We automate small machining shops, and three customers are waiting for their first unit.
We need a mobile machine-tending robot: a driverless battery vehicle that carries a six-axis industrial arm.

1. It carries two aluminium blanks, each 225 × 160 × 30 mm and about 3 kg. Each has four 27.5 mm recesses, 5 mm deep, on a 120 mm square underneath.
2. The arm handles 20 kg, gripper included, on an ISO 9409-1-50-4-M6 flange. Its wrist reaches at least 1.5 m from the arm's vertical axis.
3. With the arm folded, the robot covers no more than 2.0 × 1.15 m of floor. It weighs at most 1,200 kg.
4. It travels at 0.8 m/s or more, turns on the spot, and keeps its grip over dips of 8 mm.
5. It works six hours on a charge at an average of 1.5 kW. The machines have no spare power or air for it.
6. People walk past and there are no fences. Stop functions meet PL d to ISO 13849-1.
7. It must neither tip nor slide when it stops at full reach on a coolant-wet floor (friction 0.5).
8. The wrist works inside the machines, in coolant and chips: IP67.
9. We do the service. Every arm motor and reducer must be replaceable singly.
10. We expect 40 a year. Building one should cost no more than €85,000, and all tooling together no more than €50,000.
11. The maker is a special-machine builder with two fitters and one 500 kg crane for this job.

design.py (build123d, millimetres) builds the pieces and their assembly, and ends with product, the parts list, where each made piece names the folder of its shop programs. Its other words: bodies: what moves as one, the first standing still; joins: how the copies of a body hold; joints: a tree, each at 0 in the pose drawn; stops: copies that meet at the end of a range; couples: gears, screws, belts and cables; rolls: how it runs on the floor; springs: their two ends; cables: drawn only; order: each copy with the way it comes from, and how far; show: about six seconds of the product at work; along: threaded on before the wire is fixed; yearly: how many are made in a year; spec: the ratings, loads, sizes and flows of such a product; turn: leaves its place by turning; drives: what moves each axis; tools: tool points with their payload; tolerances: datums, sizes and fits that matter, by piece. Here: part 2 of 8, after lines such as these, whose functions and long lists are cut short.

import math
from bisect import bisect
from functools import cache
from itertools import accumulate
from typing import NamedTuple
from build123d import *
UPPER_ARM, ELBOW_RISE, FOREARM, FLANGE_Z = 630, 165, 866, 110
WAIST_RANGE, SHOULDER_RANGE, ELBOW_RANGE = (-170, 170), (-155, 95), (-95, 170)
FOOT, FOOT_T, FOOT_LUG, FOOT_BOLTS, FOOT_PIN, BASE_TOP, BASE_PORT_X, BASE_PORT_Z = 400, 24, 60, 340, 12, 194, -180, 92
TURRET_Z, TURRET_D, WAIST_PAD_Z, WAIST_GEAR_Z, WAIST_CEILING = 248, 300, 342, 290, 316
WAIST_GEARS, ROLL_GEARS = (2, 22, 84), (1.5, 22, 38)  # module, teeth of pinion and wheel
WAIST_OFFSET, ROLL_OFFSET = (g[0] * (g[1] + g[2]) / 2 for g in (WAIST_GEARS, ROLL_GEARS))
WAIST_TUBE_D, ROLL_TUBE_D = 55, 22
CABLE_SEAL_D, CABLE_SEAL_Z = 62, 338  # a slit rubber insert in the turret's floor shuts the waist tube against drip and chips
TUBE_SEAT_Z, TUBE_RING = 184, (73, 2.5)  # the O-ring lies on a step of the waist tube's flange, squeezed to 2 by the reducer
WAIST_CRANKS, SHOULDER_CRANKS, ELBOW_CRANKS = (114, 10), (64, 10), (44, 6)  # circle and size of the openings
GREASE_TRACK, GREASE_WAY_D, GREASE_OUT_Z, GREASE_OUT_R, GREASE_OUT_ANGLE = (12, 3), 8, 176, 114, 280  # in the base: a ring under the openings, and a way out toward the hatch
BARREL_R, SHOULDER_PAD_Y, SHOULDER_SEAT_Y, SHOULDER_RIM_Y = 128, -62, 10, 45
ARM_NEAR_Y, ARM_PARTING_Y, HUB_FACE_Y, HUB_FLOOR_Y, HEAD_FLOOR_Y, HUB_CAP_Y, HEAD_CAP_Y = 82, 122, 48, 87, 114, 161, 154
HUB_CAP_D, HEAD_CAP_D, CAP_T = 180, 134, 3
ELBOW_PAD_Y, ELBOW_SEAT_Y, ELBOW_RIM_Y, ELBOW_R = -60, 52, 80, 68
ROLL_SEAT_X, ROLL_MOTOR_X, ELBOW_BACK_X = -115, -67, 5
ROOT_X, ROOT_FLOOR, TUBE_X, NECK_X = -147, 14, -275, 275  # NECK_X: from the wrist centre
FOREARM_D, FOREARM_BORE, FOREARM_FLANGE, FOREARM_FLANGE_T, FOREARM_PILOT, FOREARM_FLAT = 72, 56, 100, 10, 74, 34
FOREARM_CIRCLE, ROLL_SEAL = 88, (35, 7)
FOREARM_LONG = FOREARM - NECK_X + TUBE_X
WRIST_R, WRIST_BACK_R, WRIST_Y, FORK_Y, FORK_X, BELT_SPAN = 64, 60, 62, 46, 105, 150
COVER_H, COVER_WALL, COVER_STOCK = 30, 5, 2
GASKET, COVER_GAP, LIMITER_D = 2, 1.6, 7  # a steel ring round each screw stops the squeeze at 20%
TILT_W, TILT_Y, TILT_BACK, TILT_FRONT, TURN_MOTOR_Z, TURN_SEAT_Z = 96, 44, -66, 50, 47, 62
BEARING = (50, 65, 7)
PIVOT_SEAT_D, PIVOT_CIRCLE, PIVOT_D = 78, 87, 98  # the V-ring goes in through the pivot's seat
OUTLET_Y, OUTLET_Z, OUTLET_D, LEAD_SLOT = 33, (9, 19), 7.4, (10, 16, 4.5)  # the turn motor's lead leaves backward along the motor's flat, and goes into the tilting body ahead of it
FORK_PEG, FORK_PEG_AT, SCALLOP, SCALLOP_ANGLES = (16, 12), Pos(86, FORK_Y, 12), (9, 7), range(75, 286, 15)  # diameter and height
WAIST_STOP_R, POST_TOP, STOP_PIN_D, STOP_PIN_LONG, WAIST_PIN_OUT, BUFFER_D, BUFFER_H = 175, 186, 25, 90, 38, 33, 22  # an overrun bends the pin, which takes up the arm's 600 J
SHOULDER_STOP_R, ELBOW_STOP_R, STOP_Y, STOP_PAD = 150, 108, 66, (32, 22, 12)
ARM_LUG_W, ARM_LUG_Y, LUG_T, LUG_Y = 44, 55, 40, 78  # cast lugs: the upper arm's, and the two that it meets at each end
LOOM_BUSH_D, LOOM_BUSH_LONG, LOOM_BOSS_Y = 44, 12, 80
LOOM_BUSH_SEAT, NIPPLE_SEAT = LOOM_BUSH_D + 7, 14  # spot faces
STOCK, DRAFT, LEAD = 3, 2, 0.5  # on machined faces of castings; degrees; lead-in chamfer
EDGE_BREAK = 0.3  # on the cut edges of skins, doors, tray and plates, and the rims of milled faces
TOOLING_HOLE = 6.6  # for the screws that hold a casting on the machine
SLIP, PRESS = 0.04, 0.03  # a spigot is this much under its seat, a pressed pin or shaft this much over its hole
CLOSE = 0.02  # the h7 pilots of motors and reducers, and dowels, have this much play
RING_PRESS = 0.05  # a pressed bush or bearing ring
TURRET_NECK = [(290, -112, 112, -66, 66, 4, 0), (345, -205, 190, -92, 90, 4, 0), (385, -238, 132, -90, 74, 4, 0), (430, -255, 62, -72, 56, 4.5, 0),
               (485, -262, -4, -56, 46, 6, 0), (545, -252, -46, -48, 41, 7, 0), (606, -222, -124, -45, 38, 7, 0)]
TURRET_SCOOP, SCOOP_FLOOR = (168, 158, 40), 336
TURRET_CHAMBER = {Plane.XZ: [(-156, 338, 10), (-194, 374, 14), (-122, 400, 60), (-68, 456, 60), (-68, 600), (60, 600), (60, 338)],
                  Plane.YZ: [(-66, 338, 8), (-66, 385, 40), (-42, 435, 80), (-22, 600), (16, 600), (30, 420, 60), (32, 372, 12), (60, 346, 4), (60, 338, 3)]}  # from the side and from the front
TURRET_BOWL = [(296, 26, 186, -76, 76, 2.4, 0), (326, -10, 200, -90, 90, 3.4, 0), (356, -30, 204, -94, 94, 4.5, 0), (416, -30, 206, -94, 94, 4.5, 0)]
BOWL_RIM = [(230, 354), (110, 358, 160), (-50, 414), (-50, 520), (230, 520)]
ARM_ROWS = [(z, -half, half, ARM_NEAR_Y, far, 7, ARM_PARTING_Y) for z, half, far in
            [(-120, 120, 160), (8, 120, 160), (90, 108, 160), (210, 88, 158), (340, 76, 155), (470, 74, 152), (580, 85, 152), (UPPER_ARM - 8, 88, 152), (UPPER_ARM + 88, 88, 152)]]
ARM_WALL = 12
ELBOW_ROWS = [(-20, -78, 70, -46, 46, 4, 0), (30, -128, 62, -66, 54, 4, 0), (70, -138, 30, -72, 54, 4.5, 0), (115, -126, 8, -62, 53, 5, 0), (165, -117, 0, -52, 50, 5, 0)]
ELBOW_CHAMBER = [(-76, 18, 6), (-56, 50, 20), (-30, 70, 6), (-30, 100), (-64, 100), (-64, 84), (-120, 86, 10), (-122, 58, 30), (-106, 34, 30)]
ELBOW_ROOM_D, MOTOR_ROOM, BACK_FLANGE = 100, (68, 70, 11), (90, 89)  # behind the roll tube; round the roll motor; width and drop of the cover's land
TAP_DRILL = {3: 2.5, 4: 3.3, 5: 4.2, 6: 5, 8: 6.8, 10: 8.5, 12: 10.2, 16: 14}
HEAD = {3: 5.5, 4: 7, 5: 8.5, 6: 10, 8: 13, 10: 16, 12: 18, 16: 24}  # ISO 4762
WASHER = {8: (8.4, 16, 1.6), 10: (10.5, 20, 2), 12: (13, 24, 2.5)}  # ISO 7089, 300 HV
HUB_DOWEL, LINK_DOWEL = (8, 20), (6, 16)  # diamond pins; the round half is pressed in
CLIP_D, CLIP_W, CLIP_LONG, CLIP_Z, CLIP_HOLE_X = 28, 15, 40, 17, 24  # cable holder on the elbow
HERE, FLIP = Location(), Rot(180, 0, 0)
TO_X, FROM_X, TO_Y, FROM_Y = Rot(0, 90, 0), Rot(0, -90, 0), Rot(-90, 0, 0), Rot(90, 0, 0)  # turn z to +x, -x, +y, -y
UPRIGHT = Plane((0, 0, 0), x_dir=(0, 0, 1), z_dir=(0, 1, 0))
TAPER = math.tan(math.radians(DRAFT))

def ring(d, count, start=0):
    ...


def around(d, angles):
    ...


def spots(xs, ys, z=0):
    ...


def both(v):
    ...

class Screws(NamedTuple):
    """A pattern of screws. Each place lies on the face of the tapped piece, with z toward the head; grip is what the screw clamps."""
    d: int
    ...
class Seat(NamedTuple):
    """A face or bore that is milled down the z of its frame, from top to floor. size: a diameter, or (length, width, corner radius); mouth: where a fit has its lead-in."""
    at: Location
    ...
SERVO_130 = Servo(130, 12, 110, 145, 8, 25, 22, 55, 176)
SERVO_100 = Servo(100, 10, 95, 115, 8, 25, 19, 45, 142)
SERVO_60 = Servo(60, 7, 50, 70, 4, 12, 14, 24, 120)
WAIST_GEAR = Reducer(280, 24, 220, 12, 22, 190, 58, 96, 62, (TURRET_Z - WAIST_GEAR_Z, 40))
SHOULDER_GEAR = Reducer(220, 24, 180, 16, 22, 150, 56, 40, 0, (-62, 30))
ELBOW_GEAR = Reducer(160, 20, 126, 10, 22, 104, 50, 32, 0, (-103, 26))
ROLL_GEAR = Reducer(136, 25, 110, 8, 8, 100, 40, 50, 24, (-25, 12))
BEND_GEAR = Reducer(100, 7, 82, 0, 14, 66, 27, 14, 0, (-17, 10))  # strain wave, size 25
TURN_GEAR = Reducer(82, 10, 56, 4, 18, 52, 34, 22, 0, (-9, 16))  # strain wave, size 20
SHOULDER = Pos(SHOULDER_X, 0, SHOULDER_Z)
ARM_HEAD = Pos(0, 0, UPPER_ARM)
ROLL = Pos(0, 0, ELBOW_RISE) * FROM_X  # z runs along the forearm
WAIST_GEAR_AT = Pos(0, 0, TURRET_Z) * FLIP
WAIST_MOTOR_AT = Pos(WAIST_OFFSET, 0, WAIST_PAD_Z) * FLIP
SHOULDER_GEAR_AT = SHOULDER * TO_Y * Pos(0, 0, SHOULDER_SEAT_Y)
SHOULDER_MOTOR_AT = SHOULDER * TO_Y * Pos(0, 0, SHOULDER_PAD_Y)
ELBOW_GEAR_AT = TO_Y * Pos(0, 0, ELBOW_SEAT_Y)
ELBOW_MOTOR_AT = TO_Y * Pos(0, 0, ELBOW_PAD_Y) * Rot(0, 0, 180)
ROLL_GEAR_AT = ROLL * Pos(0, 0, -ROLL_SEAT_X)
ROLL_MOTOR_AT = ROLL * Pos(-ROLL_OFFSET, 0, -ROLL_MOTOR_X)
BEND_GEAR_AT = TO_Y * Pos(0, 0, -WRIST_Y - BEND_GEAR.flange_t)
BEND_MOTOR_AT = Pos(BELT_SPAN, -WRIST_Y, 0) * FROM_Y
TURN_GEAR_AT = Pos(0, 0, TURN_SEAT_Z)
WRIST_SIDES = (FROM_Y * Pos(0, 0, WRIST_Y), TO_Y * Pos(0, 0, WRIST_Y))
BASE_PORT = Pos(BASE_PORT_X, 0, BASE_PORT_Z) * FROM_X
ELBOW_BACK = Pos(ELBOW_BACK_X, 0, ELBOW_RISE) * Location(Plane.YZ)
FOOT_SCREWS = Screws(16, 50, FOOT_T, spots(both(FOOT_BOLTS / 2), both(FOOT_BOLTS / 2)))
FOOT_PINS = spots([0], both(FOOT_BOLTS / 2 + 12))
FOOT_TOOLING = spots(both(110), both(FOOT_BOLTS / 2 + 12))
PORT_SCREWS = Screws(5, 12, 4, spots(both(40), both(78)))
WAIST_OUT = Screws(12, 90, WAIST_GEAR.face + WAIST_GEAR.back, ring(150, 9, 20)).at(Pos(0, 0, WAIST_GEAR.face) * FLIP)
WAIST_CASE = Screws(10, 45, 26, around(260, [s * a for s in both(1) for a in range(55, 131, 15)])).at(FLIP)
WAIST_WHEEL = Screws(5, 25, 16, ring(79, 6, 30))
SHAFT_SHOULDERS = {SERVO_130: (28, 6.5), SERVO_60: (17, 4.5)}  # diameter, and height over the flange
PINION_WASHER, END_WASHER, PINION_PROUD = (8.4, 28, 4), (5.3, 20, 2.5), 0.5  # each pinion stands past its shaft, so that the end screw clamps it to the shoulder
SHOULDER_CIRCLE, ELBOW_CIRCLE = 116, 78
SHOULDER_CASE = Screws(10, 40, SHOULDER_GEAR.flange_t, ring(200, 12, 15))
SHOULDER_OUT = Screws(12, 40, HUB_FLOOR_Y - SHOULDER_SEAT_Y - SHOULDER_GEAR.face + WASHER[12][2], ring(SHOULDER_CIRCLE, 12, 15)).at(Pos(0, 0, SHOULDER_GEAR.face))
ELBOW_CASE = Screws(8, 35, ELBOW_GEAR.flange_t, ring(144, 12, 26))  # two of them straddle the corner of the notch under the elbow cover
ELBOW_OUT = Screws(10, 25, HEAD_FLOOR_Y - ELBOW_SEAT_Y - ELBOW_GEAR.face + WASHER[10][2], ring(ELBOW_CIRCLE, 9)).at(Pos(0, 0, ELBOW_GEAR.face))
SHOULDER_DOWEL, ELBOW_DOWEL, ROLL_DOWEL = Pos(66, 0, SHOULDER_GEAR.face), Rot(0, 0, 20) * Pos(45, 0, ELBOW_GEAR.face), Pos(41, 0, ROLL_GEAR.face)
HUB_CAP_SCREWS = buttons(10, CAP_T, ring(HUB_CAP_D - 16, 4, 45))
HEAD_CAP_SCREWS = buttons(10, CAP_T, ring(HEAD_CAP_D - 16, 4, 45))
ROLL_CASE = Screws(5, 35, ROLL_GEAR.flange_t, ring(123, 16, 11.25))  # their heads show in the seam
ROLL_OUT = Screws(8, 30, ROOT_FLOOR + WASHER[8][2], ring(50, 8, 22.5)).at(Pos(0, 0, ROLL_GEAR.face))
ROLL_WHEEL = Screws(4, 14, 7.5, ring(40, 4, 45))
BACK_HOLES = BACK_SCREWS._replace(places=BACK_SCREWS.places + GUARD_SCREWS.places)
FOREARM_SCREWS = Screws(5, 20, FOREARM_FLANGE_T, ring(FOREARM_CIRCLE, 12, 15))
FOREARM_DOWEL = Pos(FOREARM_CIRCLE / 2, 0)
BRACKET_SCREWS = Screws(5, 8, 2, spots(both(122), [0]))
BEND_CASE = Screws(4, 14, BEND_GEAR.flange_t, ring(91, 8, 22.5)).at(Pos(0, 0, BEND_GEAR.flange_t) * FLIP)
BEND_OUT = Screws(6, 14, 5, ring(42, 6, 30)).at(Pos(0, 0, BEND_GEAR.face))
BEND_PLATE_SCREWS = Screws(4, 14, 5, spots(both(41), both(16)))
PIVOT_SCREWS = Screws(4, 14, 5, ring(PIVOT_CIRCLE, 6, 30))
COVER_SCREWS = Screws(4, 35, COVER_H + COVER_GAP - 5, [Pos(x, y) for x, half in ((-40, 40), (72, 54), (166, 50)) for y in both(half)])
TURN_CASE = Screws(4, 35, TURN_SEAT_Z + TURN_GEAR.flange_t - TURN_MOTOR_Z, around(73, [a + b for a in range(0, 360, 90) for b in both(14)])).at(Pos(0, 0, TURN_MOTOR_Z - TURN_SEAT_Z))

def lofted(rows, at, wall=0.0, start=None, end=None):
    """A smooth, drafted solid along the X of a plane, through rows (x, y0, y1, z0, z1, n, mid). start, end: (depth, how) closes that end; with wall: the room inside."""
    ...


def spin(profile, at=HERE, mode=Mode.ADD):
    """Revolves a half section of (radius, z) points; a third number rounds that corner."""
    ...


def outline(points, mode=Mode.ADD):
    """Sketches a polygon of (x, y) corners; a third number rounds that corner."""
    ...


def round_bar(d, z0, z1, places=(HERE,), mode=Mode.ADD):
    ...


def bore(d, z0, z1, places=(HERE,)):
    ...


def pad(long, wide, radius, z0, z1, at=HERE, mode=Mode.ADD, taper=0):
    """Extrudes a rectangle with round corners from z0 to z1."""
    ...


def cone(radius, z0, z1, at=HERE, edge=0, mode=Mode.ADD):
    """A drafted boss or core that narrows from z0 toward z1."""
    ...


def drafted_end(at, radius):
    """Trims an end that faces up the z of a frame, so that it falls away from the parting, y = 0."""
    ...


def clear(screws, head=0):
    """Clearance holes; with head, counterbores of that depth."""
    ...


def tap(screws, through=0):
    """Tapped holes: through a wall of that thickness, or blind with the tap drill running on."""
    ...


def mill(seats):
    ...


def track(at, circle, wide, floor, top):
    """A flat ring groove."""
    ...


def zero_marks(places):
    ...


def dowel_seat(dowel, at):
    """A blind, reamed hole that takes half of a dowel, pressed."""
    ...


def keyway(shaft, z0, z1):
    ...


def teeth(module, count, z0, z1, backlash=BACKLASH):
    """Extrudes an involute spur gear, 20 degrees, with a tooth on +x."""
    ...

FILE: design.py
def belt_outline(r0, r1, span, mode=Mode.ADD):
    """Sketches the outline round two circles, one at the origin and one at x = span."""
    a = math.asin((r0 - r1) / span)
    p, q = Vector(r0 * math.sin(a), r0 * math.cos(a)), Vector(span + r1 * math.sin(a), r1 * math.cos(a))
    p2, q2 = Vector(p.X, -p.Y), Vector(q.X, -q.Y)
    add(Face(Wire([Edge.make_three_point_arc(p, (-r0, 0), p2), Edge.make_line(p2, q2), Edge.make_three_point_arc(q2, (span + r1, 0), q), Edge.make_line(q, p)])), mode=mode)


def sheet_holes(d, places):
    """Round holes in the sketch of a flat piece."""
    with Locations(*[(p.position.X, p.position.Y) for p in places]):
        Circle(d / 2, mode=Mode.SUBTRACT)


def vents(x, y, columns, rows, long, step):
    """A field of upright slots, 4 wide."""
    with Locations((x, y)), GridLocations(step, long + 8, columns, rows):
        SlotOverall(long, 4, rotation=90, mode=Mode.SUBTRACT)


def folded(path, t, z0, z1):
    """Extrudes a bent sheet from the (x, y, outside radius) corners of its outer face, listed anticlockwise."""
    points = [Vector(*p[:2]) for p in path]
    inward = [Vector(0, 0, 1).cross((b - a).normalized()) * t for a, b in zip(points, points[1:])]
    shifts = [inward[0], *(a + b for a, b in zip(inward, inward[1:])), inward[-1]]
    inner = [(*tuple(p + s)[:2], *(r - t for r in q[2:])) for p, s, q in zip(points, shifts, path)]
    with BuildSketch(Plane.XY.offset(z0)) as section:
        outline([*path, *inner[::-1]])
    extrude(section.sketch, z1 - z0, dir=(0, 0, 1))


def break_edges(sheet, t, size):
    """Chamfers the cut edges of a sheet on both sides. Round holes, which screws and fittings cover, stay as cut; so does all with a size of 0."""
    if size:
        cut = [face for face in sheet.faces() if face.area < t / 2 * face.outer_wire().length]
        sides = {edge for face in sheet.faces() if face not in cut for edge in face.edges()}
        chamfer([edge for face in cut for edge in face.edges() if edge in sides and not edge.is_closed], size)


def break_rims(casting, axis, *levels):
    """Chamfers the outer rim of each face that is milled square to an axis at one of these levels."""
    faces = [face for level in levels for face in casting.faces().filter_by(axis).filter_by_position(axis, level - 0.01, level + 0.01)]
    chamfer([edge for face in faces for edge in face.outer_wire().edges()], EDGE_BREAK)


def break_mouths(casting, *diameters, below=math.inf):
    """Chamfers the mouths that counterbores and spot faces of these diameters leave in a curved skin."""
    walls = [face for face in casting.faces().filter_by(GeomType.CYLINDER) if round(2 * (face.radius or 0), 2) in diameters and face.center().Z < below]
    chamfer([edge for face in walls for edge in face.edges() if edge.geom_type not in (GeomType.LINE, GeomType.CIRCLE)], EDGE_BREAK)


def break_arc(at, radius, arc):
    """Chamfers the rim of a round face over an arc whose middle lies on the frame's x."""
    with BuildSketch(Plane(at * Rot(0, 0, -arc / 2) * FROM_Y)) as corner:
        outline([(radius - EDGE_BREAK - 1, 1), (radius + 1, 1), (radius + 1, -EDGE_BREAK - 1)])
    revolve(corner.sketch, Axis(at), arc, mode=Mode.SUBTRACT)


def pan(long, wide, t, height):
    """A sheet with four flanges folded up, inside radius t. height(y) is that of the rim above the underside."""
    pad(long - 4 * t, wide - 4 * t, 0, 0, t)
    bore(2 * t, 0, t, spots(both(long / 2 - 2 * t), both(wide / 2 - 2 * t)))  # corner reliefs
    for turn, out, half in ((0, long / 2, wide / 2), (90, wide / 2, long / 2), (180, long / 2, wide / 2), (270, wide / 2, long / 2)):
        side, half = Rot(0, 0, turn), half - 3 * t
        with BuildSketch(Plane(side * Pos(out - 2 * t, 0, 2 * t) * FROM_Y)) as bend:
            Circle(2 * t)
            Circle(t, mode=Mode.SUBTRACT)
            Rectangle(2 * t, 2 * t, align=(Align.MIN, Align.MAX), mode=Mode.INTERSECT)
        extrude(bend.sketch, half, both=True)
        rim = [min(height((side * Pos(x, y)).position.Y) for x in (out, out - t)) for y in both(half)]
        with BuildSketch(Plane(side * Pos(out - t, 0, 0) * Location(Plane.YZ))) as flange:
            outline([(-half, 2 * t), (half, 2 * t), (half, rim[1]), (-half, rim[0])])
        extrude(flange.sketch, t)


# ================================================================ castings of the arm
def stop_ends(radius, low, high):
    """Where the upper arm's lug stands one degree past each end of a range, and the way it was going; x runs round the joint and z along +y."""
    return [(Rot(0, degrees + way, 0) * Pos(0, 0, radius) * TO_Y, way) for degrees, way in ((low, -1), (high, 1))]


def stop_lugs(ends, inner, outer):
    """The two lugs that end a range; inner and outer are their reach about the stops' radius."""
    for at, way in ends:
        with BuildSketch(Plane(at * Pos(way * (ARM_LUG_W / 2 + STOP_PAD[2] + LUG_T / 2), (inner - outer) / 2))) as root:
            RectangleRounded(LUG_T + 2 * TAPER * STOP_Y, inner + outer, 5)
        for high in (LUG_Y, -24):
            extrude(root.sketch, abs(high), dir=(0, math.copysign(1, high), 0), taper=DRAFT)


def stop_pads(ends):
    """Places on the lugs' drafted faces, with x along the radius."""
    return [at * Pos(way * (ARM_LUG_W / 2 + STOP_PAD[2]), 0, STOP_Y) * Rot(0, way * (DRAFT - 90), 0) * Rot(0, 0, 90) for at, way in ends]


SHOULDER_ENDS = [(SHOULDER * at, way) for at, way in stop_ends(SHOULDER_STOP_R, *SHOULDER_RANGE)]
ELBOW_ENDS = stop_ends(ELBOW_STOP_R, 180 - ELBOW_RANGE[1], 180 - ELBOW_RANGE[0])
NIPPLE = Screws(6, 6, 0, [HERE])
OUTLET_PLUG = Screws(8, 8, 0, [HERE])
WAIST_SEAT_Z, GREASE_OUT_DEEP = TURRET_Z - WAIST_GEAR.face, GREASE_OUT_R - WAIST_CRANKS[0] / 2
GREASE_SUMP_AT, GREASE_SUMP_DEEP = Rot(0, 0, GREASE_OUT_ANGLE) * Pos(WAIST_CRANKS[0] / 2, 0, WAIST_SEAT_Z), WAIST_SEAT_Z - GREASE_OUT_Z + GREASE_WAY_D / 2
GREASE_OUT_AT = Rot(0, 0, GREASE_OUT_ANGLE) * Pos(GREASE_OUT_R, 0, GREASE_OUT_Z) * TO_X
BASE_BUFFER_AT, BASE_MARK = Pos(WAIST_STOP_R, 0, POST_TOP), BASE_PORT * Pos(65, 0)
WAIST_PIN_DEEP = STOP_PIN_LONG - WAIST_PIN_OUT + 1
BASE_SEATS = [Seat(Pos(FOOT_LUG / 2, 0) * FLIP, (FOOT + FOOT_LUG + 24, FOOT + 24, 12), 0, STOCK + 1), Seat(HERE, 310, BASE_TOP, BASE_TOP + STOCK + 1),
              Seat(HERE, WAIST_GEAR.output, WAIST_SEAT_Z, BASE_TOP, BASE_TOP), Seat(HERE, 80, TUBE_SEAT_Z, TUBE_SEAT_Z + 6), Seat(HERE, 52, 150, TUBE_SEAT_Z),
              *[Seat(p, 36, FOOT_T, FOOT_T + 8) for p in FOOT_SCREWS.places],
              Seat(BASE_BUFFER_AT * Pos(-11, 0), (84, 72, 12), 0, 2 * STOCK), Seat(BASE_PORT * Pos(12, 0), (148, 204, 11), 0, 12), Seat(BASE_PORT, (96, 140, 11), -20, 0)]


@cache
def base_outside():
    with BuildPart() as base:
        pad(FOOT, FOOT, 36, -STOCK, FOOT_T + STOCK, taper=DRAFT)
        spin([(0, 10), (172, 10), (172, FOOT_T + STOCK), (164, FOOT_T + STOCK + 3, 10), (116, 160, 30), (112, BASE_TOP + STOCK), (0, BASE_TOP + STOCK)])
        pad(100, 188, 10, 10, 166, Pos(BASE_PORT_X + 41, 0), taper=DRAFT)  # connector boss
        pad(108, 64, 24, -STOCK, POST_TOP + STOCK, Pos(WAIST_STOP_R - 23, 0), taper=DRAFT)  # stop post
        pad(2 * FOOT_LUG, 200, 20, -STOCK, FOOT_T + STOCK, Pos(FOOT / 2, 0), taper=DRAFT)  # tooling lug
    return base.part


@cache
def base_room():
    with BuildPart() as room:
        spin([(0, -45), (130, -45), (132, -STOCK), (132, 28, 20), (86, 156, 14), (0, 156)])
        pad(110, 154, 12, 20, 150, Pos(BASE_PORT_X + 71, 0), taper=1)
    return room.part


@cache
def make_base():
    with BuildPart() as base:
        add(base_outside())
        add(base_room(), mode=Mode.SUBTRACT)
        mill(BASE_SEATS)
        clear(FOOT_SCREWS)
        bore(FOOT_PIN + SLIP, 0, FOOT_T + 10, FOOT_PINS)
        bore(TOOLING_HOLE, 0, FOOT_T + 10, FOOT_TOOLING)
        tap(WAIST_OUT.at(WAIST_GEAR_AT))
        tap(PORT_SCREWS.at(BASE_PORT))
        bore(STOP_PIN_D - PRESS, -WAIST_PIN_DEEP, 0, [BASE_BUFFER_AT])
        bore(STOP_PIN_D - 0.3, -WAIST_PIN_DEEP - 0.7, 0, [BASE_BUFFER_AT])
        track(HERE, WAIST_CRANKS[0], GREASE_TRACK[0], WAIST_SEAT_Z - GREASE_TRACK[1], WAIST_SEAT_Z)
        bore(GREASE_WAY_D, -GREASE_SUMP_DEEP, 0, [GREASE_SUMP_AT])
        bore(TAP_DRILL[OUTLET_PLUG.d], -GREASE_OUT_DEEP, 0, [GREASE_OUT_AT])
        bore(OUTLET_PLUG.d, -OUTLET_PLUG.thread, 2, [GREASE_OUT_AT])
        zero_marks([BASE_MARK])
    return base.part


SHOULDER_FAR, SHOULDER_NEAR = SHOULDER * TO_Y, SHOULDER * FROM_Y
SHOULDER_NIPPLE_AT = SHOULDER * Pos(0, -20, BARREL_R - 3)
SHOULDER_DRAIN_AT = SHOULDER_NEAR * Pos(-80, 0, 49)
WAIST_NIPPLE_AT, WAIST_VENT_AT = (Pos(-6, 0, 310) * side * Pos(0, 0, 121) for side in (TO_Y, FROM_Y))
GREASE_WAYS = [(SHOULDER_NIPPLE_AT, 42), (SHOULDER_DRAIN_AT, 16), (WAIST_NIPPLE_AT, 30), (WAIST_VENT_AT, 30)]
BOWL_DRAIN_AT, BOWL_DRAIN = Pos(WAIST_OFFSET, 96, SCOOP_FLOOR + 3) * TO_Y, (8, 22)
TURRET_MARK = SHOULDER * FROM_X * Pos(0, 30, BARREL_R - 1)
SHOULDER_PILOT = Seat(SHOULDER_NEAR, SERVO_130.pilot, 37, -SHOULDER_PAD_Y, -SHOULDER_PAD_Y)  # cut from the reducer's side, in one holding with its seat
LOOM_WAY = Pos(-62, 0, 378)
LOOM_BUSHES = [LOOM_WAY * side * Pos(0, 0, out) for side, out in ((TO_Y, 62), (FROM_Y, 81))]
WAIST_SPIGOT = Seat(FLIP, WAIST_GEAR.spigot, -TURRET_Z - WAIST_GEAR.back - 2, -TURRET_Z, -TURRET_Z)
WAIST_PILOT = Seat(Pos(WAIST_OFFSET, 0), SERVO_130.pilot, WAIST_PAD_Z - 7, WAIST_PAD_Z, WAIST_PAD_Z)
TURRET_SEATS = [Seat(FLIP, TURRET_D + 16, -TURRET_Z, STOCK + 6 - TURRET_Z), WAIST_SPIGOT,
                Seat(FLIP, 72, -WAIST_CEILING - 8, 4 - WAIST_CEILING), Seat(FLIP, CABLE_SEAL_D, -345, -WAIST_CEILING - 8),
                Seat(Pos(WAIST_OFFSET, 0), (140, 140, 22), WAIST_PAD_Z, WAIST_PAD_Z + STOCK + 2), WAIST_PILOT,
                Seat(SHOULDER_NIPPLE_AT, 16, 0, 8), Seat(WAIST_NIPPLE_AT, NIPPLE_SEAT, 0, 16), Seat(WAIST_VENT_AT, NIPPLE_SEAT, 0, 16),
                *[seat for at in LOOM_BUSHES for seat in (Seat(at, LOOM_BUSH_SEAT, 0, 34), Seat(at, LOOM_BUSH_D, -22, 0))],
                Seat(SHOULDER_FAR, 2 * BARREL_R + 2, SHOULDER_RIM_Y, SHOULDER_RIM_Y + STOCK + 1), Seat(SHOULDER_FAR, SHOULDER_GEAR.flange + 2, SHOULDER_SEAT_Y, SHOULDER_RIM_Y),
                Seat(SHOULDER_FAR, SHOULDER_GEAR.spigot, SHOULDER_SEAT_Y - SHOULDER_GEAR.back - 2, SHOULDER_SEAT_Y, SHOULDER_SEAT_Y),
                Seat(SHOULDER_NEAR, (150, 150, 16), -SHOULDER_PAD_Y, STOCK + 1 - SHOULDER_PAD_Y), Seat(SHOULDER_DRAIN_AT, NIPPLE_SEAT, 0, 20)]


@cache
def turret_outside():
    r, z = TURRET_D / 2, TURRET_Z - STOCK
    with BuildSketch(Plane.XZ) as rim:
        outline(BOWL_RIM)
    with BuildPart() as above:
        extrude(rim.sketch, 110, both=True, taper=-DRAFT)
    with BuildPart() as turret:
        spin([(0, z - 5), (r, z - 5), (r, 280, 8), (130, 300, 12), (121, 332, 10), (0, 336)])
        drafted_end(Pos(0, 0, z - 2.5) * FLIP, r + 1)
        spin([(0, 262), (84, 266, 20), (94, 312, 20), (88, 340), (0, 340)], Pos(WAIST_OFFSET, 0))  # gear case under the waist motor
        add(lofted(TURRET_BOWL, UPRIGHT) - above.part)
        add(lofted(TURRET_NECK, UPRIGHT) - split(above.part, Plane.YZ.offset(WAIST_OFFSET - TURRET_SCOOP[0] / 2 - 5), mode=Mode.PRIVATE))
        stop_lugs(SHOULDER_ENDS, 36, 20)
        spin([(0, 44), (BARREL_R + 3, 44), (BARREL_R + 6, 110), (0, 110)], SHOULDER_FAR, Mode.SUBTRACT)  # room for the upper arm's hub
        pad(154, 154, 20, -SHOULDER_PAD_Y - 1, 110, SHOULDER_NEAR, Mode.SUBTRACT, -DRAFT)  # room for the shoulder motor
        spin([(0, -51), (BARREL_R - 2, -51, 7), (BARREL_R, 0), (BARREL_R - 2, SHOULDER_RIM_Y + STOCK), (0, SHOULDER_RIM_Y + STOCK)], SHOULDER_FAR)
        pad(146, 146, 16, 30, STOCK - SHOULDER_PAD_Y, SHOULDER_NEAR, taper=DRAFT)
        with BuildSketch(Plane(SHOULDER * Rot(0, 40, 0) * Pos(0, 0, BARREL_R - 6) * TO_Y)) as boss:  # pad on the barrel
            RectangleRounded(32, 30, 5)
        extrude(boss.sketch, 22, both=True, taper=DRAFT)
        with BuildSketch(Plane(SHOULDER * Pos(0, 0, BARREL_R - 4) * TO_Y)) as crown:  # flat rib over the barrel
            RectangleRounded(30, 14, 3)
        extrude(crown.sketch, 42, both=True, taper=DRAFT)
    return turret.part


@cache
def turret_rooms():
    with BuildPart() as scoop:
        pad(300, 150, 60, 330, 610, Pos(-46, 0))
        for plane, corners in TURRET_CHAMBER.items():
            with BuildSketch(plane) as view:
                outline(corners)
            extrude(view.sketch, 220, both=True, mode=Mode.INTERSECT)
        pad(*TURRET_SCOOP, SCOOP_FLOOR, 480, Pos(WAIST_OFFSET, 0), taper=-1)
        pad(138, 138, 22, 330, WAIST_PAD_Z + STOCK, Pos(WAIST_OFFSET, 0), Mode.SUBTRACT)
        for side in (TO_Y, FROM_Y):
            spin([(0, 0), (33, 0), (32, 34, 10), (20, 52, 10), (17.5, 115), (0, 115)], LOOM_WAY * side)
        spin([(0, 196), (107, 200), (107, 263), (99, 268), (96, WAIST_CEILING, 8), (0, WAIST_CEILING)])  # gear room
        spin([(0, 256), (54, 256), (62, 284, 10), (58, WAIST_CEILING, 14), (0, WAIST_CEILING)], Pos(-50, 0))
        spin([(0, 272), (42, 272, 8), (50, 300), (52, 326), (52, 350), (0, 350)], Pos(WAIST_OFFSET, 0))
    with BuildPart() as barrel:
        spin([(0, -100), (50, -100), (52, -38), (86, -38, 8), (87, 0), (87, SHOULDER_SEAT_Y + STOCK), (108, SHOULDER_SEAT_Y + STOCK), (105, 90), (0, 90)], SHOULDER_FAR)
    return scoop.part, barrel.part


@cache
def make_turret():
    with BuildPart() as turret:
        add(turret_outside())
        add(turret_rooms(), mode=Mode.SUBTRACT)
        mill([*TURRET_SEATS, SHOULDER_PILOT])
        break_rims(turret, Axis.Y, SHOULDER_PAD_Y, SHOULDER_RIM_Y)
        break_rims(turret, Axis.Z, TURRET_Z)
        break_mouths(turret, LOOM_BUSH_SEAT, NIPPLE_SEAT)
        bore(BOWL_DRAIN[0], -BOWL_DRAIN[1], 0, [BOWL_DRAIN_AT])
        zero_marks([TURRET_MARK])
        clear(WAIST_CASE.at(WAIST_GEAR_AT), head=110)
        break_mouths(turret, HEAD[WAIST_CASE.d] + 1, below=SCOOP_FLOOR)
        tap(SERVO_130.screws.at(WAIST_MOTOR_AT))
        tap(SERVO_130.screws.at(SHOULDER_MOTOR_AT))
        tap(SHOULDER_CASE.at(SHOULDER_GEAR_AT))
        for at, deep in GREASE_WAYS:
            tap(NIPPLE.at(at))
            bore(TAP_DRILL[6], -deep, 0, [at])
    return turret.part


HUB_FAR, HUB_NEAR, HEAD_FAR, HEAD_NEAR = TO_Y, FROM_Y, ARM_HEAD * TO_Y, ARM_HEAD * FROM_Y
HUB_CAP_AT, HEAD_CAP_AT = HUB_FAR * Pos(0, 0, HUB_CAP_Y), HEAD_FAR * Pos(0, 0, HEAD_CAP_Y)
SHOULDER_OUT_AT, ELBOW_OUT_AT = HUB_FAR * Pos(0, 0, SHOULDER_SEAT_Y), HEAD_FAR * Pos(0, 0, ELBOW_SEAT_Y)
ARM_LUGS = [(100, SHOULDER_STOP_R + 18), (UPPER_ARM - ELBOW_STOP_R - 15, UPPER_ARM - ELBOW_STOP_R + 14)]  # from and to, along the arm
ARM_DOWELS = [SHOULDER_OUT_AT * SHOULDER_DOWEL, ELBOW_OUT_AT * ELBOW_DOWEL]
ARM_MARKS = [FROM_X * Pos(0, 58, 114), ARM_HEAD * TO_X * Pos(0, ARM_PARTING_Y - 4, 88)]
ARM_SEATS = [Seat(HUB_NEAR, 240, -HUB_FACE_Y, STOCK + 1 - HUB_FACE_Y), Seat(HUB_NEAR, SHOULDER_GEAR.spigot + 6, -60, -HUB_FACE_Y),
             Seat(HUB_NEAR, SHOULDER_GEAR.output, -SHOULDER_SEAT_Y - SHOULDER_GEAR.face, -60, -60),
             Seat(HEAD_NEAR, ELBOW_GEAR.spigot + 4, -97, 1 - ARM_NEAR_Y),
             Seat(HEAD_NEAR, ELBOW_GEAR.output, -ELBOW_SEAT_Y - ELBOW_GEAR.face, -97, -97),
             Seat(HUB_FAR, HUB_CAP_D + 12, HUB_CAP_Y, HUB_CAP_Y + STOCK + 1), Seat(HEAD_FAR, HEAD_CAP_D + 12, HEAD_CAP_Y, HEAD_CAP_Y + STOCK + 1)]
HEAD_TRACKS = [(HUB_FAR, SHOULDER_CIRCLE, HUB_FLOOR_Y, WASHER[12][1] + 2), (HEAD_FAR, ELBOW_CIRCLE, HEAD_FLOOR_Y, WASHER[10][1] + 2)]  # faced rings under the washers
ARM_TOOLING = [at * Pos(0, 0, floor + STOCK) * p for at, floor, d in ((HUB_FAR, HUB_FLOOR_Y, 58), (HEAD_FAR, HEAD_FLOOR_Y, 28)) for p in ring(d, 4)]  # then tapped and plugged: the grease's outlets, under the caps
ARM_FLOOR_T = 18
CAP_SCREW_WALL = 18
ARM_ENDS = dict(start=(120, "z"), end=(88, "z"))


@cache
def upper_arm_outside():
    with BuildPart() as arm:
        add(lofted(ARM_ROWS, UPRIGHT, **ARM_ENDS))
        cone(116, -ARM_PARTING_Y, STOCK - HUB_FACE_Y, HUB_NEAR)
        cone(HUB_CAP_D / 2 + 3, ARM_PARTING_Y, HUB_CAP_Y + STOCK, HUB_FAR)
        cone(HEAD_CAP_D / 2 + 3, ARM_PARTING_Y, HEAD_CAP_Y + STOCK, HEAD_FAR)
        for z0, z1 in ARM_LUGS:
            root = ARM_NEAR_Y + 6
            pad(ARM_LUG_W + 2 * TAPER * (root - STOP_Y), z1 - z0, 5, -root, -ARM_LUG_Y, Pos(0, 0, (z0 + z1) / 2) * FROM_Y, taper=DRAFT)
        spin([(0, -73), (38, -73, 3), (41, -63, 3), (70, -63, 3), (72, -57), (89, -57, 3), (90, -40), (0, -40)], HUB_NEAR, Mode.SUBTRACT)
        spin([(0, -107), (23, -107, 3), (25, -99, 3), (47, -99, 3), (49, -94), (61, -94, 3), (62, -75), (0, -75)], HEAD_NEAR, Mode.SUBTRACT)
    return arm.part


@cache
def upper_arm_room():
    with BuildPart() as room:
        add(lofted(ARM_ROWS, UPRIGHT, ARM_WALL, **ARM_ENDS))
        round_bar(2 * 76, 70, HEAD_FLOOR_Y + STOCK, [HEAD_FAR], Mode.SUBTRACT)
        cone(78, -ARM_PARTING_Y, -HUB_FLOOR_Y - STOCK, HUB_NEAR)
        cone(75, ARM_PARTING_Y + 4, 205, HUB_FAR)
        cone(53, ARM_PARTING_Y + 4, 200, HEAD_FAR)
    return room.part


@cache
def make_upper_arm():
    with BuildPart() as arm:
        add(upper_arm_outside())
        add(upper_arm_room(), mode=Mode.SUBTRACT)
        mill(ARM_SEATS)
        break_rims(arm, Axis.Y, HUB_FACE_Y, HUB_CAP_Y, HEAD_CAP_Y)
        for at, circle, floor, wide in HEAD_TRACKS:
            track(at, circle, wide, floor, floor + 8)
        clear(SHOULDER_OUT.at(SHOULDER_OUT_AT))
        clear(ELBOW_OUT.at(ELBOW_OUT_AT))
        tap(OUTLET_PLUG.at(*ARM_TOOLING), through=ARM_FLOOR_T)
        tap(HUB_CAP_SCREWS.at(HUB_CAP_AT), through=CAP_SCREW_WALL)
        tap(HEAD_CAP_SCREWS.at(HEAD_CAP_AT), through=CAP_SCREW_WALL)
        bore(HUB_DOWEL[0] + CLOSE, 0, 24, ARM_DOWELS)
        zero_marks(ARM_MARKS)
    return arm.part


ROLL_TUBE_SEAT, ROLL_MOTOR_PILOT = Seat(ROLL, ROLL_TUBE_D, 62, 80), Seat(ROLL_MOTOR_AT * FLIP, SERVO_60.pilot, -12, 0)
ROLL_SPIGOT = Seat(ROLL, ROLL_GEAR.spigot, -ROLL_SEAT_X - ROLL_GEAR.back - 2, -ROLL_SEAT_X, -ROLL_SEAT_X)
ELBOW_TOOLING = [FROM_Y * Pos(0, 0, 46) * p for p in ring(64, 4)]
ELBOW_NIPPLE_AT, ELBOW_GREASE_WAY = Pos(87, 0, 0) * TO_X, 30
ROLL_NIPPLE_AT, ROLL_DRAIN_AT = Pos(-90, ELBOW_R - 3, ELBOW_RISE) * TO_Y, Pos(-85, -56, 108) * FROM_Y  # fill and drain of the roll gears' room
ROLL_GREASE_WAYS = [(ROLL_NIPPLE_AT, 26), (ROLL_DRAIN_AT, 42)]
ELBOW_MARKS = [TO_X * Pos(0, 66, 88.5), Pos(-50, ELBOW_R, ELBOW_RISE) * TO_Y]
HOLDER_LEAN, HOLDER_RING = 30, (54, 16)  # height and bore of the ring
HOLDERS = [Pos(x, 0, ELBOW_RISE) * Rot(HOLDER_LEAN, 0, 0) * Pos(0, 0, ELBOW_R) for x in (-28, -94)]
HOLDER_SCREW = Screws(5, 8, 2, [HERE])
FRONT_CLIP_AT, FRONT_CLIP_WALL = Pos(-133, 18, 52) * FROM_X * Rot(0, 0, -48), 14  # leads the loom through the sector that the upper arm never sweeps
LOOM_BOSS = Pos(-24, 0, 124) * FROM_Y
LOOM_CLIP_AT = LOOM_BOSS * Pos(0, -46, LOOM_BOSS_Y) * Rot(0, 0, 90)
LOOM_CLIP_SCREW = Screws(6, 14, 4, [Pos(CLIP_HOLE_X, 0)])
ELBOW_SEATS = [Seat(TO_Y, 184, ELBOW_RIM_Y, ELBOW_RIM_Y + STOCK + 1), Seat(TO_Y, ELBOW_GEAR.flange + 2, ELBOW_SEAT_Y, ELBOW_RIM_Y),
               Seat(TO_Y, ELBOW_GEAR.spigot, ELBOW_SEAT_Y - ELBOW_GEAR.back - 2, ELBOW_SEAT_Y, ELBOW_SEAT_Y),
               Seat(FROM_Y, (116, 116, 12), -ELBOW_PAD_Y, 16 - ELBOW_PAD_Y), Seat(FROM_Y, SERVO_100.pilot, -ELBOW_PAD_Y - 7, -ELBOW_PAD_Y, -ELBOW_PAD_Y),
               Seat(ROLL, ROLL_GEAR.flange + 6, -ROLL_SEAT_X, -ROOT_X), Seat(FRONT_CLIP_AT * Pos(12, 0), (52, 24, 7), 0, 8),
               ROLL_SPIGOT, Seat(ELBOW_BACK, 2 * ELBOW_R + 6, 0, STOCK + 6), Seat(ELBOW_BACK * Pos(0, -BACK_FLANGE[1] / 2), (BACK_FLANGE[0] + 2, BACK_FLANGE[1] + 6, 12), 0, 60),
               Seat(ROLL_MOTOR_AT * FLIP, (64, 64, 9), 0, STOCK + 1), Seat(ELBOW_NIPPLE_AT, 16, 0, 6),
               Seat(LOOM_BOSS, (58, 84, 12), LOOM_BOSS_Y, LOOM_BOSS_Y + STOCK + 1), Seat(ROLL_NIPPLE_AT, NIPPLE_SEAT, 0, 6), Seat(ROLL_DRAIN_AT, NIPPLE_SEAT, 0, 16)]


def back_opening():
    """Sketches the mouth of the roll motor's room."""
    Circle(ELBOW_ROOM_D / 2)
    with Locations((0, -ROLL_OFFSET)):
        RectangleRounded(*MOTOR_ROOM)


def back_outline():
    """Sketches the rim of the cover that closes it."""
    wide, drop = BACK_FLANGE
    Circle(ELBOW_R - 1)
    with Locations((0, -drop / 2)):
        RectangleRounded(wide, drop, 10)

@cache
def elbow_outside():
    with BuildPart() as elbow:
        round_bar(2 * ELBOW_R, -ELBOW_BACK_X - 2 * STOCK, 2 * STOCK - ROLL_SEAT_X, [ROLL])
        drafted_end(ROLL * Pos(0, 0, STOCK + 1 - ROLL_SEAT_X), ELBOW_R + 1)
        drafted_end(ROLL * Pos(0, 0, -ELBOW_BACK_X - STOCK - 1) * FLIP, ELBOW_R + 1)
        spin([(0, -52), (70, -52, 10), (89, -24, 20), (91, 0), (88, ELBOW_RIM_Y + STOCK), (0, ELBOW_RIM_Y + STOCK)], TO_Y)
        add(lofted(ELBOW_ROWS, UPRIGHT))
        with BuildSketch(Plane(Pos(ELBOW_BACK_X - 10, 0, ELBOW_RISE - 63) * TO_Y)) as land:  # carries the cover's land down past the neck
            RectangleRounded(30, 72, 4)
        extrude(land.sketch, BACK_FLANGE[0] / 2 + 0.5, both=True, taper=DRAFT)
        pad(112, 112, 12, 20, STOCK - ELBOW_PAD_Y, FROM_Y, taper=DRAFT)
        pad(50, 80, 10, 0, LOOM_BOSS_Y + STOCK, LOOM_BOSS, taper=DRAFT)
        stop_lugs(ELBOW_ENDS, 58, 21)
    return elbow.part


@cache
def elbow_rooms():
    with BuildPart() as roll:
        with BuildSketch(Plane(ELBOW_BACK * Pos(0, 0, ROLL_MOTOR_X + STOCK - ELBOW_BACK_X))) as mouth:
            back_opening()
        extrude(mouth.sketch, 115)
        spin([(0, 75), (43, 75, 4), (43, 108), (52, 108), (52, 155), (0, 158)], ROLL)
        spin([(0, -10), (22, -10), (22, 30, 4), (8, 30, 2), (8, 44), (0, 44)], ROLL_MOTOR_AT)
        with BuildSketch(Plane.XZ.offset(-24)) as chamber:
            outline(ELBOW_CHAMBER)
        extrude(chamber.sketch, 72)
    with BuildPart() as elbow:
        spin([(0, -88), (43.5, -88), (44.5, -46), (22, -46), (22, -38), (59, -38, 6), (60, 0), (60, ELBOW_SEAT_Y + STOCK), (78, ELBOW_SEAT_Y + STOCK), (76.5, 103), (0, 103)], TO_Y)
    return roll.part, elbow.part


@cache
def make_elbow_housing():
    with BuildPart() as elbow:
        add(elbow_outside())
        add(elbow_rooms(), mode=Mode.SUBTRACT)
        mill(ELBOW_SEATS)
        break_rims(elbow, Axis.Y, ELBOW_RIM_Y, -LOOM_BOSS_Y)
        break_mouths(elbow, NIPPLE_SEAT)
        for end in (Pos(0, 0, -ROLL_SEAT_X), Pos(0, 0, -ELBOW_BACK_X) * FLIP):
            break_arc(ROLL * end, ELBOW_R, 250)
        mill([ROLL_TUBE_SEAT, ROLL_MOTOR_PILOT])
        bore(TOOLING_HOLE, -10, 1, ELBOW_TOOLING)
        tap(ELBOW_CASE.at(ELBOW_GEAR_AT))
        tap(SERVO_100.screws.at(ELBOW_MOTOR_AT))
        tap(ROLL_CASE.at(ROLL_GEAR_AT))
        tap(SERVO_60.screws.at(ROLL_MOTOR_AT))
        tap(BACK_HOLES.at(ELBOW_BACK))
        tap(LOOM_CLIP_SCREW.at(LOOM_CLIP_AT))
        tap(NIPPLE.at(ELBOW_NIPPLE_AT))
        bore(TAP_DRILL[6], -ELBOW_GREASE_WAY, 0, [ELBOW_NIPPLE_AT])
        for at, deep in ROLL_GREASE_WAYS:
            tap(NIPPLE.at(at))
            bore(TAP_DRILL[6], -deep, 0, [at])
        tap(LOOM_CLIP_SCREW.at(FRONT_CLIP_AT), through=FRONT_CLIP_WALL)
        tap(HOLDER_SCREW.at(*HOLDERS))
        zero_marks(ELBOW_MARKS)
    return elbow.part


ROOT_FACE = -ROLL_SEAT_X + ROLL_GEAR.face
ROOT_SEATS = [Seat(FLIP, 140, ROOT_X, ROOT_X + STOCK + 3), Seat(FLIP, ROLL_GEAR.spigot + 3, ROOT_X - 3, ROOT_X), Seat(FLIP, ROLL_GEAR.output, -ROOT_FACE, ROOT_X - 3, ROOT_X - 3),
              Seat(FLIP, 30, -ROOT_FACE - ROOT_FLOOR - 6, -ROOT_FACE), Seat(FLIP, ROLL_SEAL[0], -ROOT_FACE - ROLL_SEAL[1], -ROOT_FACE, -ROOT_FACE),
              Seat(HERE, FOREARM_FLANGE + 8, -TUBE_X, STOCK + 2 - TUBE_X), Seat(HERE, FOREARM_PILOT, -TUBE_X - 6, -TUBE_X, -TUBE_X)]
ROOT_GEAR_AT, ROOT_TUBE_AT, ROOT_MARK = Pos(0, 0, -ROLL_SEAT_X), Pos(0, 0, -TUBE_X), Pos(0, 66.5, 162) * TO_Y


@cache
def forearm_root_outside():
    with BuildPart() as root:
        spin([(0, -ROOT_X - STOCK), (67, -ROOT_X - STOCK), (65, 208, 60), (FOREARM_FLANGE / 2 + 0.5, 262, 30), (FOREARM_FLANGE / 2, STOCK - TUBE_X), (0, STOCK - TUBE_X)])
    return root.part


@cache
def forearm_root_room():
    z = ROOT_FACE + ROOT_FLOOR + 2
    with BuildPart() as room:
        spin([(0, 110), (11, 110), (12, z), (57, z, 8), (56, 206, 40), (44, 246), (35, 254), (33.5, 315), (0, 315)])
    return room.part


@cache
def make_forearm_root():
    with BuildPart() as root:
        add(forearm_root_outside())
        add(forearm_root_room(), mode=Mode.SUBTRACT)
        mill(ROOT_SEATS)
        break_rims(root, Axis.Z, -ROOT_X, -TUBE_X)
        clear(ROLL_OUT.at(ROOT_GEAR_AT))
        bore(WASHER[8][1] + 1, ROOT_FLOOR, ROOT_FLOOR + 4, ROLL_OUT.at(ROOT_GEAR_AT).places)
        bore(HUB_DOWEL[0] + CLOSE, 0, ROOT_FLOOR + 3, [ROOT_GEAR_AT * ROLL_DOWEL])
        tap(FOREARM_SCREWS.at(ROOT_TUBE_AT))
        dowel_seat(LINK_DOWEL, ROOT_TUBE_AT * FOREARM_DOWEL)
        zero_marks([ROOT_MARK])
    return root.part


NECK = Pos(NECK_X, 0, 0) * TO_X
WRIST_FACE = (WRIST_R + BELT_SPAN + WRIST_BACK_R + 12, 2 * WRIST_R + 12, 30)
WRIST_SEATS = [*[Seat(side * Pos((BELT_SPAN + WRIST_BACK_R - WRIST_R) / 2, 0), WRIST_FACE, 0, STOCK + 1) for side in WRIST_SIDES],
               Seat(WRIST_SIDES[0], BEND_GEAR.spigot, FORK_Y - WRIST_Y - 1, 0, 0), Seat(WRIST_SIDES[1], PIVOT_SEAT_D, FORK_Y - WRIST_Y - 1, 0, 0),
               Seat(NECK, FOREARM_FLANGE + 8, 0, STOCK + 2), Seat(NECK, FOREARM_PILOT, -6, 0, 0)]
NECK_DOWEL, WRIST_MARK = NECK * Rot(0, 0, 180) * FOREARM_DOWEL, Pos(0, 54, -WRIST_R) * FLIP
TEST_PORT = WRIST_SIDES[1] * Pos(81, 16)  # the sealed wrist is leak tested here; its plug shows in the fork
COUPLER_AT, COUPLER, COUPLER_Z, COUPLER_SCREW = WRIST_SIDES[1] * Pos(96, 36), (44, 16, 20), 13, Screws(4, 12, 4, [Pos(0, -14)])


@cache
def wrist_outside():
    with BuildPart() as wrist:
        with BuildSketch(Plane.XZ):
            belt_outline(WRIST_R + 2, WRIST_BACK_R + 2, BELT_SPAN)
        extrude(amount=WRIST_Y + STOCK, both=True, taper=DRAFT)
        spin([(0, -100), (55, -100), (55, -46, 40), (FOREARM_FLANGE / 2, -12, 20), (FOREARM_FLANGE / 2, 2 * STOCK), (0, 2 * STOCK)], NECK)
        drafted_end(NECK * Pos(0, 0, STOCK + 1), FOREARM_FLANGE / 2 + 1)
    return wrist.part


@cache
def wrist_rooms():
    with BuildPart() as fork:
        with BuildSketch(Plane.XZ) as gap:
            outline([(-100, -100), (FORK_X + 26, -100), (FORK_X + 26, -70), (FORK_X, -40, 20), (FORK_X, 40, 20), (FORK_X + 26, 70), (FORK_X + 26, 100), (-100, 100)])
        extrude(amount=FORK_Y, both=True)
        cone(BEND_GEAR.spigot / 2 - STOCK + 1, 0, 100, FROM_Y)
        cone(PIVOT_SEAT_D / 2 - STOCK + 1, 0, 100, TO_Y)
        round_bar(SCALLOP[0], FORK_Y - 1, FORK_Y + SCALLOP[1], [FROM_Y * p for p in around(2 * WRIST_R, SCALLOP_ANGLES)])  # scallops along the bend joint's seam
        cone(FORK_PEG[0] / 2, -1, FORK_PEG[1], FORK_PEG_AT * FROM_Y, edge=3, mode=Mode.SUBTRACT)
    with BuildPart() as motor:
        pad(70, 68, 10, 0, 100, Pos(BELT_SPAN, 0) * FROM_Y, taper=1)
        pad(84, 68, 24, -FORK_Y, 100, Pos(BELT_SPAN + 10, 0) * TO_Y)
        pad(70, 68, 10, 0, 100, Pos(BELT_SPAN, 0) * TO_Y, taper=1)
        spin([(0, -95), (33, -95), (40, -66, 10), (40, -40, 10), (29, -20), (29, 40), (0, 42)], NECK)
    return fork.part, motor.part


@cache
def make_wrist_housing():
    with BuildPart() as wrist:
        add(wrist_outside())
        add(wrist_rooms(), mode=Mode.SUBTRACT)
        mill(WRIST_SEATS)
        break_rims(wrist, Axis.Y, *both(WRIST_Y))
        break_rims(wrist, Axis.X, NECK_X)
        tap(BEND_CASE.at(BEND_GEAR_AT))
        tap(BEND_PLATE_SCREWS.at(BEND_MOTOR_AT))
        tap(PIVOT_SCREWS.at(WRIST_SIDES[1]))
        tap(COVER_SCREWS.at(*WRIST_SIDES))
        tap(FOREARM_SCREWS.at(NECK))
        tap(COUPLER_SCREW.at(COUPLER_AT))
        tap(NIPPLE.at(TEST_PORT), through=WRIST_Y - FORK_Y + 0.01)
        dowel_seat(LINK_DOWEL, NECK_DOWEL)
        zero_marks([WRIST_MARK])
    return wrist.part


BEND_FACE_Y = WRIST_Y + BEND_GEAR.flange_t - BEND_GEAR.face
TILT_SEATS = [*[Seat(Pos(0, 0, (TILT_BACK + TILT_FRONT) / 2) * side, (TILT_W + 24, 144, 12), TILT_Y, TILT_Y + STOCK + 1) for side in (FROM_Y, TO_Y)],
              Seat(FROM_Y, BEND_GEAR.output, BEND_FACE_Y, TILT_Y, TILT_Y), Seat(TO_Y, 58, 28, TILT_Y), Seat(TO_Y, BEARING[1] - RING_PRESS, TILT_Y - BEARING[2], TILT_Y, TILT_Y),
              Seat(HERE, (TILT_W + 16, 2 * TILT_Y + 16, 12), TILT_FRONT, TILT_FRONT + STOCK + 3), Seat(HERE, TURN_GEAR.flange, TURN_MOTOR_Z, TILT_FRONT, TILT_FRONT),
              Seat(Pos(0, OUTLET_Y - 3), LEAD_SLOT, 24, TURN_MOTOR_Z)]  # the slot takes the motor's lead from the mouth to the side bore
TILT_MARKS = [Pos(-48, 30, 0) * FROM_X, Pos(-48.5, 0, 40) * FROM_X]
TILT_STEP_Y = 37


@cache
def tilting_body_outside():
    x, front = TILT_W / 2 + 1, TILT_FRONT + STOCK + 2
    with BuildPart() as body:
        with BuildSketch(Plane.XZ):
            outline([(-x, front, 4), (-x, TILT_BACK - 1, 30), (x, TILT_BACK - 1, 30), (x, front, 4)])
        extrude(amount=TILT_Y + STOCK, both=True, taper=DRAFT)
        with BuildSketch() as step:  # its back is stepped down to a round hub beside the bend reducer
            outline([(x, -TILT_STEP_Y, 2), (2 * x, -TILT_STEP_Y), (2 * x, -TILT_STEP_Y - 14), (x - 14 * TAPER, -TILT_STEP_Y - 14)])
        revolve(step.sketch, Axis.Y, 180, mode=Mode.SUBTRACT)
    return body.part


@cache
def tilting_body_room():
    with BuildPart() as room:
        pad(63, 63, 10, -56, TILT_FRONT + 35)
        cone(27, 0, 80, TO_Y)
    return room.part


@cache
def make_tilting_body():
    with BuildPart() as body:
        add(tilting_body_outside())
        add(tilting_body_room(), mode=Mode.SUBTRACT)
        mill(TILT_SEATS)
        clear(BEND_OUT.at(BEND_GEAR_AT), head=8)
        tap(TURN_CASE.at(TURN_GEAR_AT))
        zero_marks(TILT_MARKS)
    return body.part


COVER_SEATS = [Seat(FLIP * Pos((BELT_SPAN + WRIST_BACK_R - WRIST_R) / 2, 0), WRIST_FACE, 0, STOCK)]


@cache
def wrist_cover_outside():
    with BuildPart() as cover:
        with BuildSketch(Plane.XY.offset(-COVER_STOCK)):
            belt_outline(WRIST_R, WRIST_BACK_R, BELT_SPAN)
        extrude(amount=COVER_H + COVER_STOCK, taper=DRAFT)
        fillet(cover.edges().group_by(Axis.Z)[-1], 9)
    return cover.part


@cache
def wrist_cover_room():
    with BuildPart() as room:
        with BuildSketch(Plane.XY.offset(-COVER_STOCK)) as mouth:
            belt_outline(WRIST_R - COVER_WALL, WRIST_BACK_R - COVER_WALL, BELT_SPAN)
        extrude(amount=COVER_H + COVER_STOCK - COVER_WALL + 0.5, taper=DRAFT)
        fillet(room.edges().group_by(Axis.Z)[-1], 4)
        for at in COVER_SCREWS.places:
            cone(7, COVER_H, -COVER_STOCK - 1, at, mode=Mode.SUBTRACT)
        extrude(mouth.sketch, -25, taper=DRAFT)  # core print
    return room.part


@cache
def make_wrist_cover():
    with BuildPart() as cover:
        add(wrist_cover_outside())
        add(wrist_cover_room(), mode=Mode.SUBTRACT)
        mill(COVER_SEATS)
        clear(COVER_SCREWS.at(Pos(0, 0, -COVER_GAP)), head=6)
    return cover.part


# ================================================================ turned, milled, cut and printed pieces of the arm
FOREARM_PROFILE = [(FOREARM_PILOT / 2 - SLIP / 2 - LEAD, -5), (FOREARM_PILOT / 2 - SLIP / 2, LEAD - 5), (FOREARM_PILOT / 2 - SLIP / 2, 0),
                   (FOREARM_FLANGE / 2 - EDGE_BREAK, 0), (FOREARM_FLANGE / 2, EDGE_BREAK), (FOREARM_FLANGE / 2, FOREARM_FLANGE_T - EDGE_BREAK),
                   (FOREARM_FLANGE / 2 - EDGE_BREAK, FOREARM_FLANGE_T), (FOREARM_D / 2, FOREARM_FLANGE_T)]
FOREARM_ENDS = (HERE, Pos(0, 0, FOREARM_LONG) * FLIP)
FOREARM_FLAT_AT = Pos(FOREARM_FLAT, 0, FOREARM_LONG / 2) * TO_X
FOREARM_SEAT = Seat(FOREARM_FLAT_AT, (282, 44, 10), 0, 4)  # flat for the valve bracket


@cache
def make_forearm():
    with BuildPart() as tube:
        spin([(FOREARM_BORE / 2, -5), *FOREARM_PROFILE, *[(r, FOREARM_LONG - z) for r, z in FOREARM_PROFILE[::-1]], (FOREARM_BORE / 2, FOREARM_LONG + 5)])
        clear(FOREARM_SCREWS.at(*FOREARM_ENDS))
        bore(LINK_DOWEL[0] + CLOSE, 0, FOREARM_FLANGE_T, [end * FOREARM_DOWEL for end in FOREARM_ENDS])
        mill([FOREARM_SEAT])
        tap(BRACKET_SCREWS.at(FOREARM_FLAT_AT), through=10)
    return tube.part


def blank_bore(d, z0, z1):
    """A bore with a lead-in at both ends."""
    r = d / 2
    spin([(0, z0), (r + LEAD, z0), (r, z0 + LEAD), (r, z1 - LEAD), (r + LEAD, z1), (0, z1)], mode=Mode.SUBTRACT)


WAIST_PINION_W, WAIST_WHEEL_W, ROLL_PINION_W, ROLL_WHEEL_W = 26, 16, 20, 12
WAIST_PINION_BORE, ROLL_PINION_BORE = SERVO_130.shaft + CLOSE, SERVO_60.shaft + CLOSE  # both slide on by hand, so no force goes through a motor's bearings
PINION_HUB_D, PINION_HUB_LONG = 36, SERVO_130.shaft_long + PINION_PROUD - SHAFT_SHOULDERS[SERVO_130][1] - WAIST_PINION_W
PINION_HUB = [(PINION_HUB_D / 2, 0), (PINION_HUB_D / 2, PINION_HUB_LONG - 1), (PINION_HUB_D / 2 + 1, PINION_HUB_LONG)]  # the waist pinion's, from the shaft's shoulder to the teeth


def pinion(gears, wide, shaft, d, hub=()):
    start = hub[-1][1] if hub else 0
    with BuildPart() as gear:
        teeth(gears[0], gears[1], start, start + wide)
        if hub:
            spin([(0, 0), *hub, (0, start)])
        blank_bore(d, 0, start + wide)
        keyway(shaft, 0, start + wide)
    return gear.part


@cache
def make_waist_pinion():
    return pinion(WAIST_GEARS, WAIST_PINION_W, SERVO_130.shaft, WAIST_PINION_BORE, PINION_HUB)


@cache
def make_roll_pinion():
    return pinion(ROLL_GEARS, ROLL_PINION_W, SERVO_60.shaft, ROLL_PINION_BORE)


def centre_gear(gears, wide, reducer, screws):
    with BuildPart() as gear:
        teeth(gears[0], gears[2], 0, wide)
        blank_bore(reducer.bore + 4, 0, wide)  # on the pilot of the reducer's input
        clear(screws, head=wide - screws.grip)
    return gear.part


@cache
def make_waist_gear():
    return centre_gear(WAIST_GEARS, WAIST_WHEEL_W, WAIST_GEAR, WAIST_WHEEL)


@cache
def make_roll_gear():  # runs in a sealed room of grease
    return centre_gear(ROLL_GEARS, ROLL_WHEEL_W, ROLL_GEAR, ROLL_WHEEL)


WAIST_TUBE_PROFILE = [(24, 0), (39.8, 0), (39.8, 4), (TUBE_RING[0] / 2, 4), (TUBE_RING[0] / 2, 5.7), (WAIST_TUBE_D / 2, 5.7), (WAIST_TUBE_D / 2, 142), (WAIST_TUBE_D / 2 - 1, 145), (24, 145)]  # ends under the cable seal
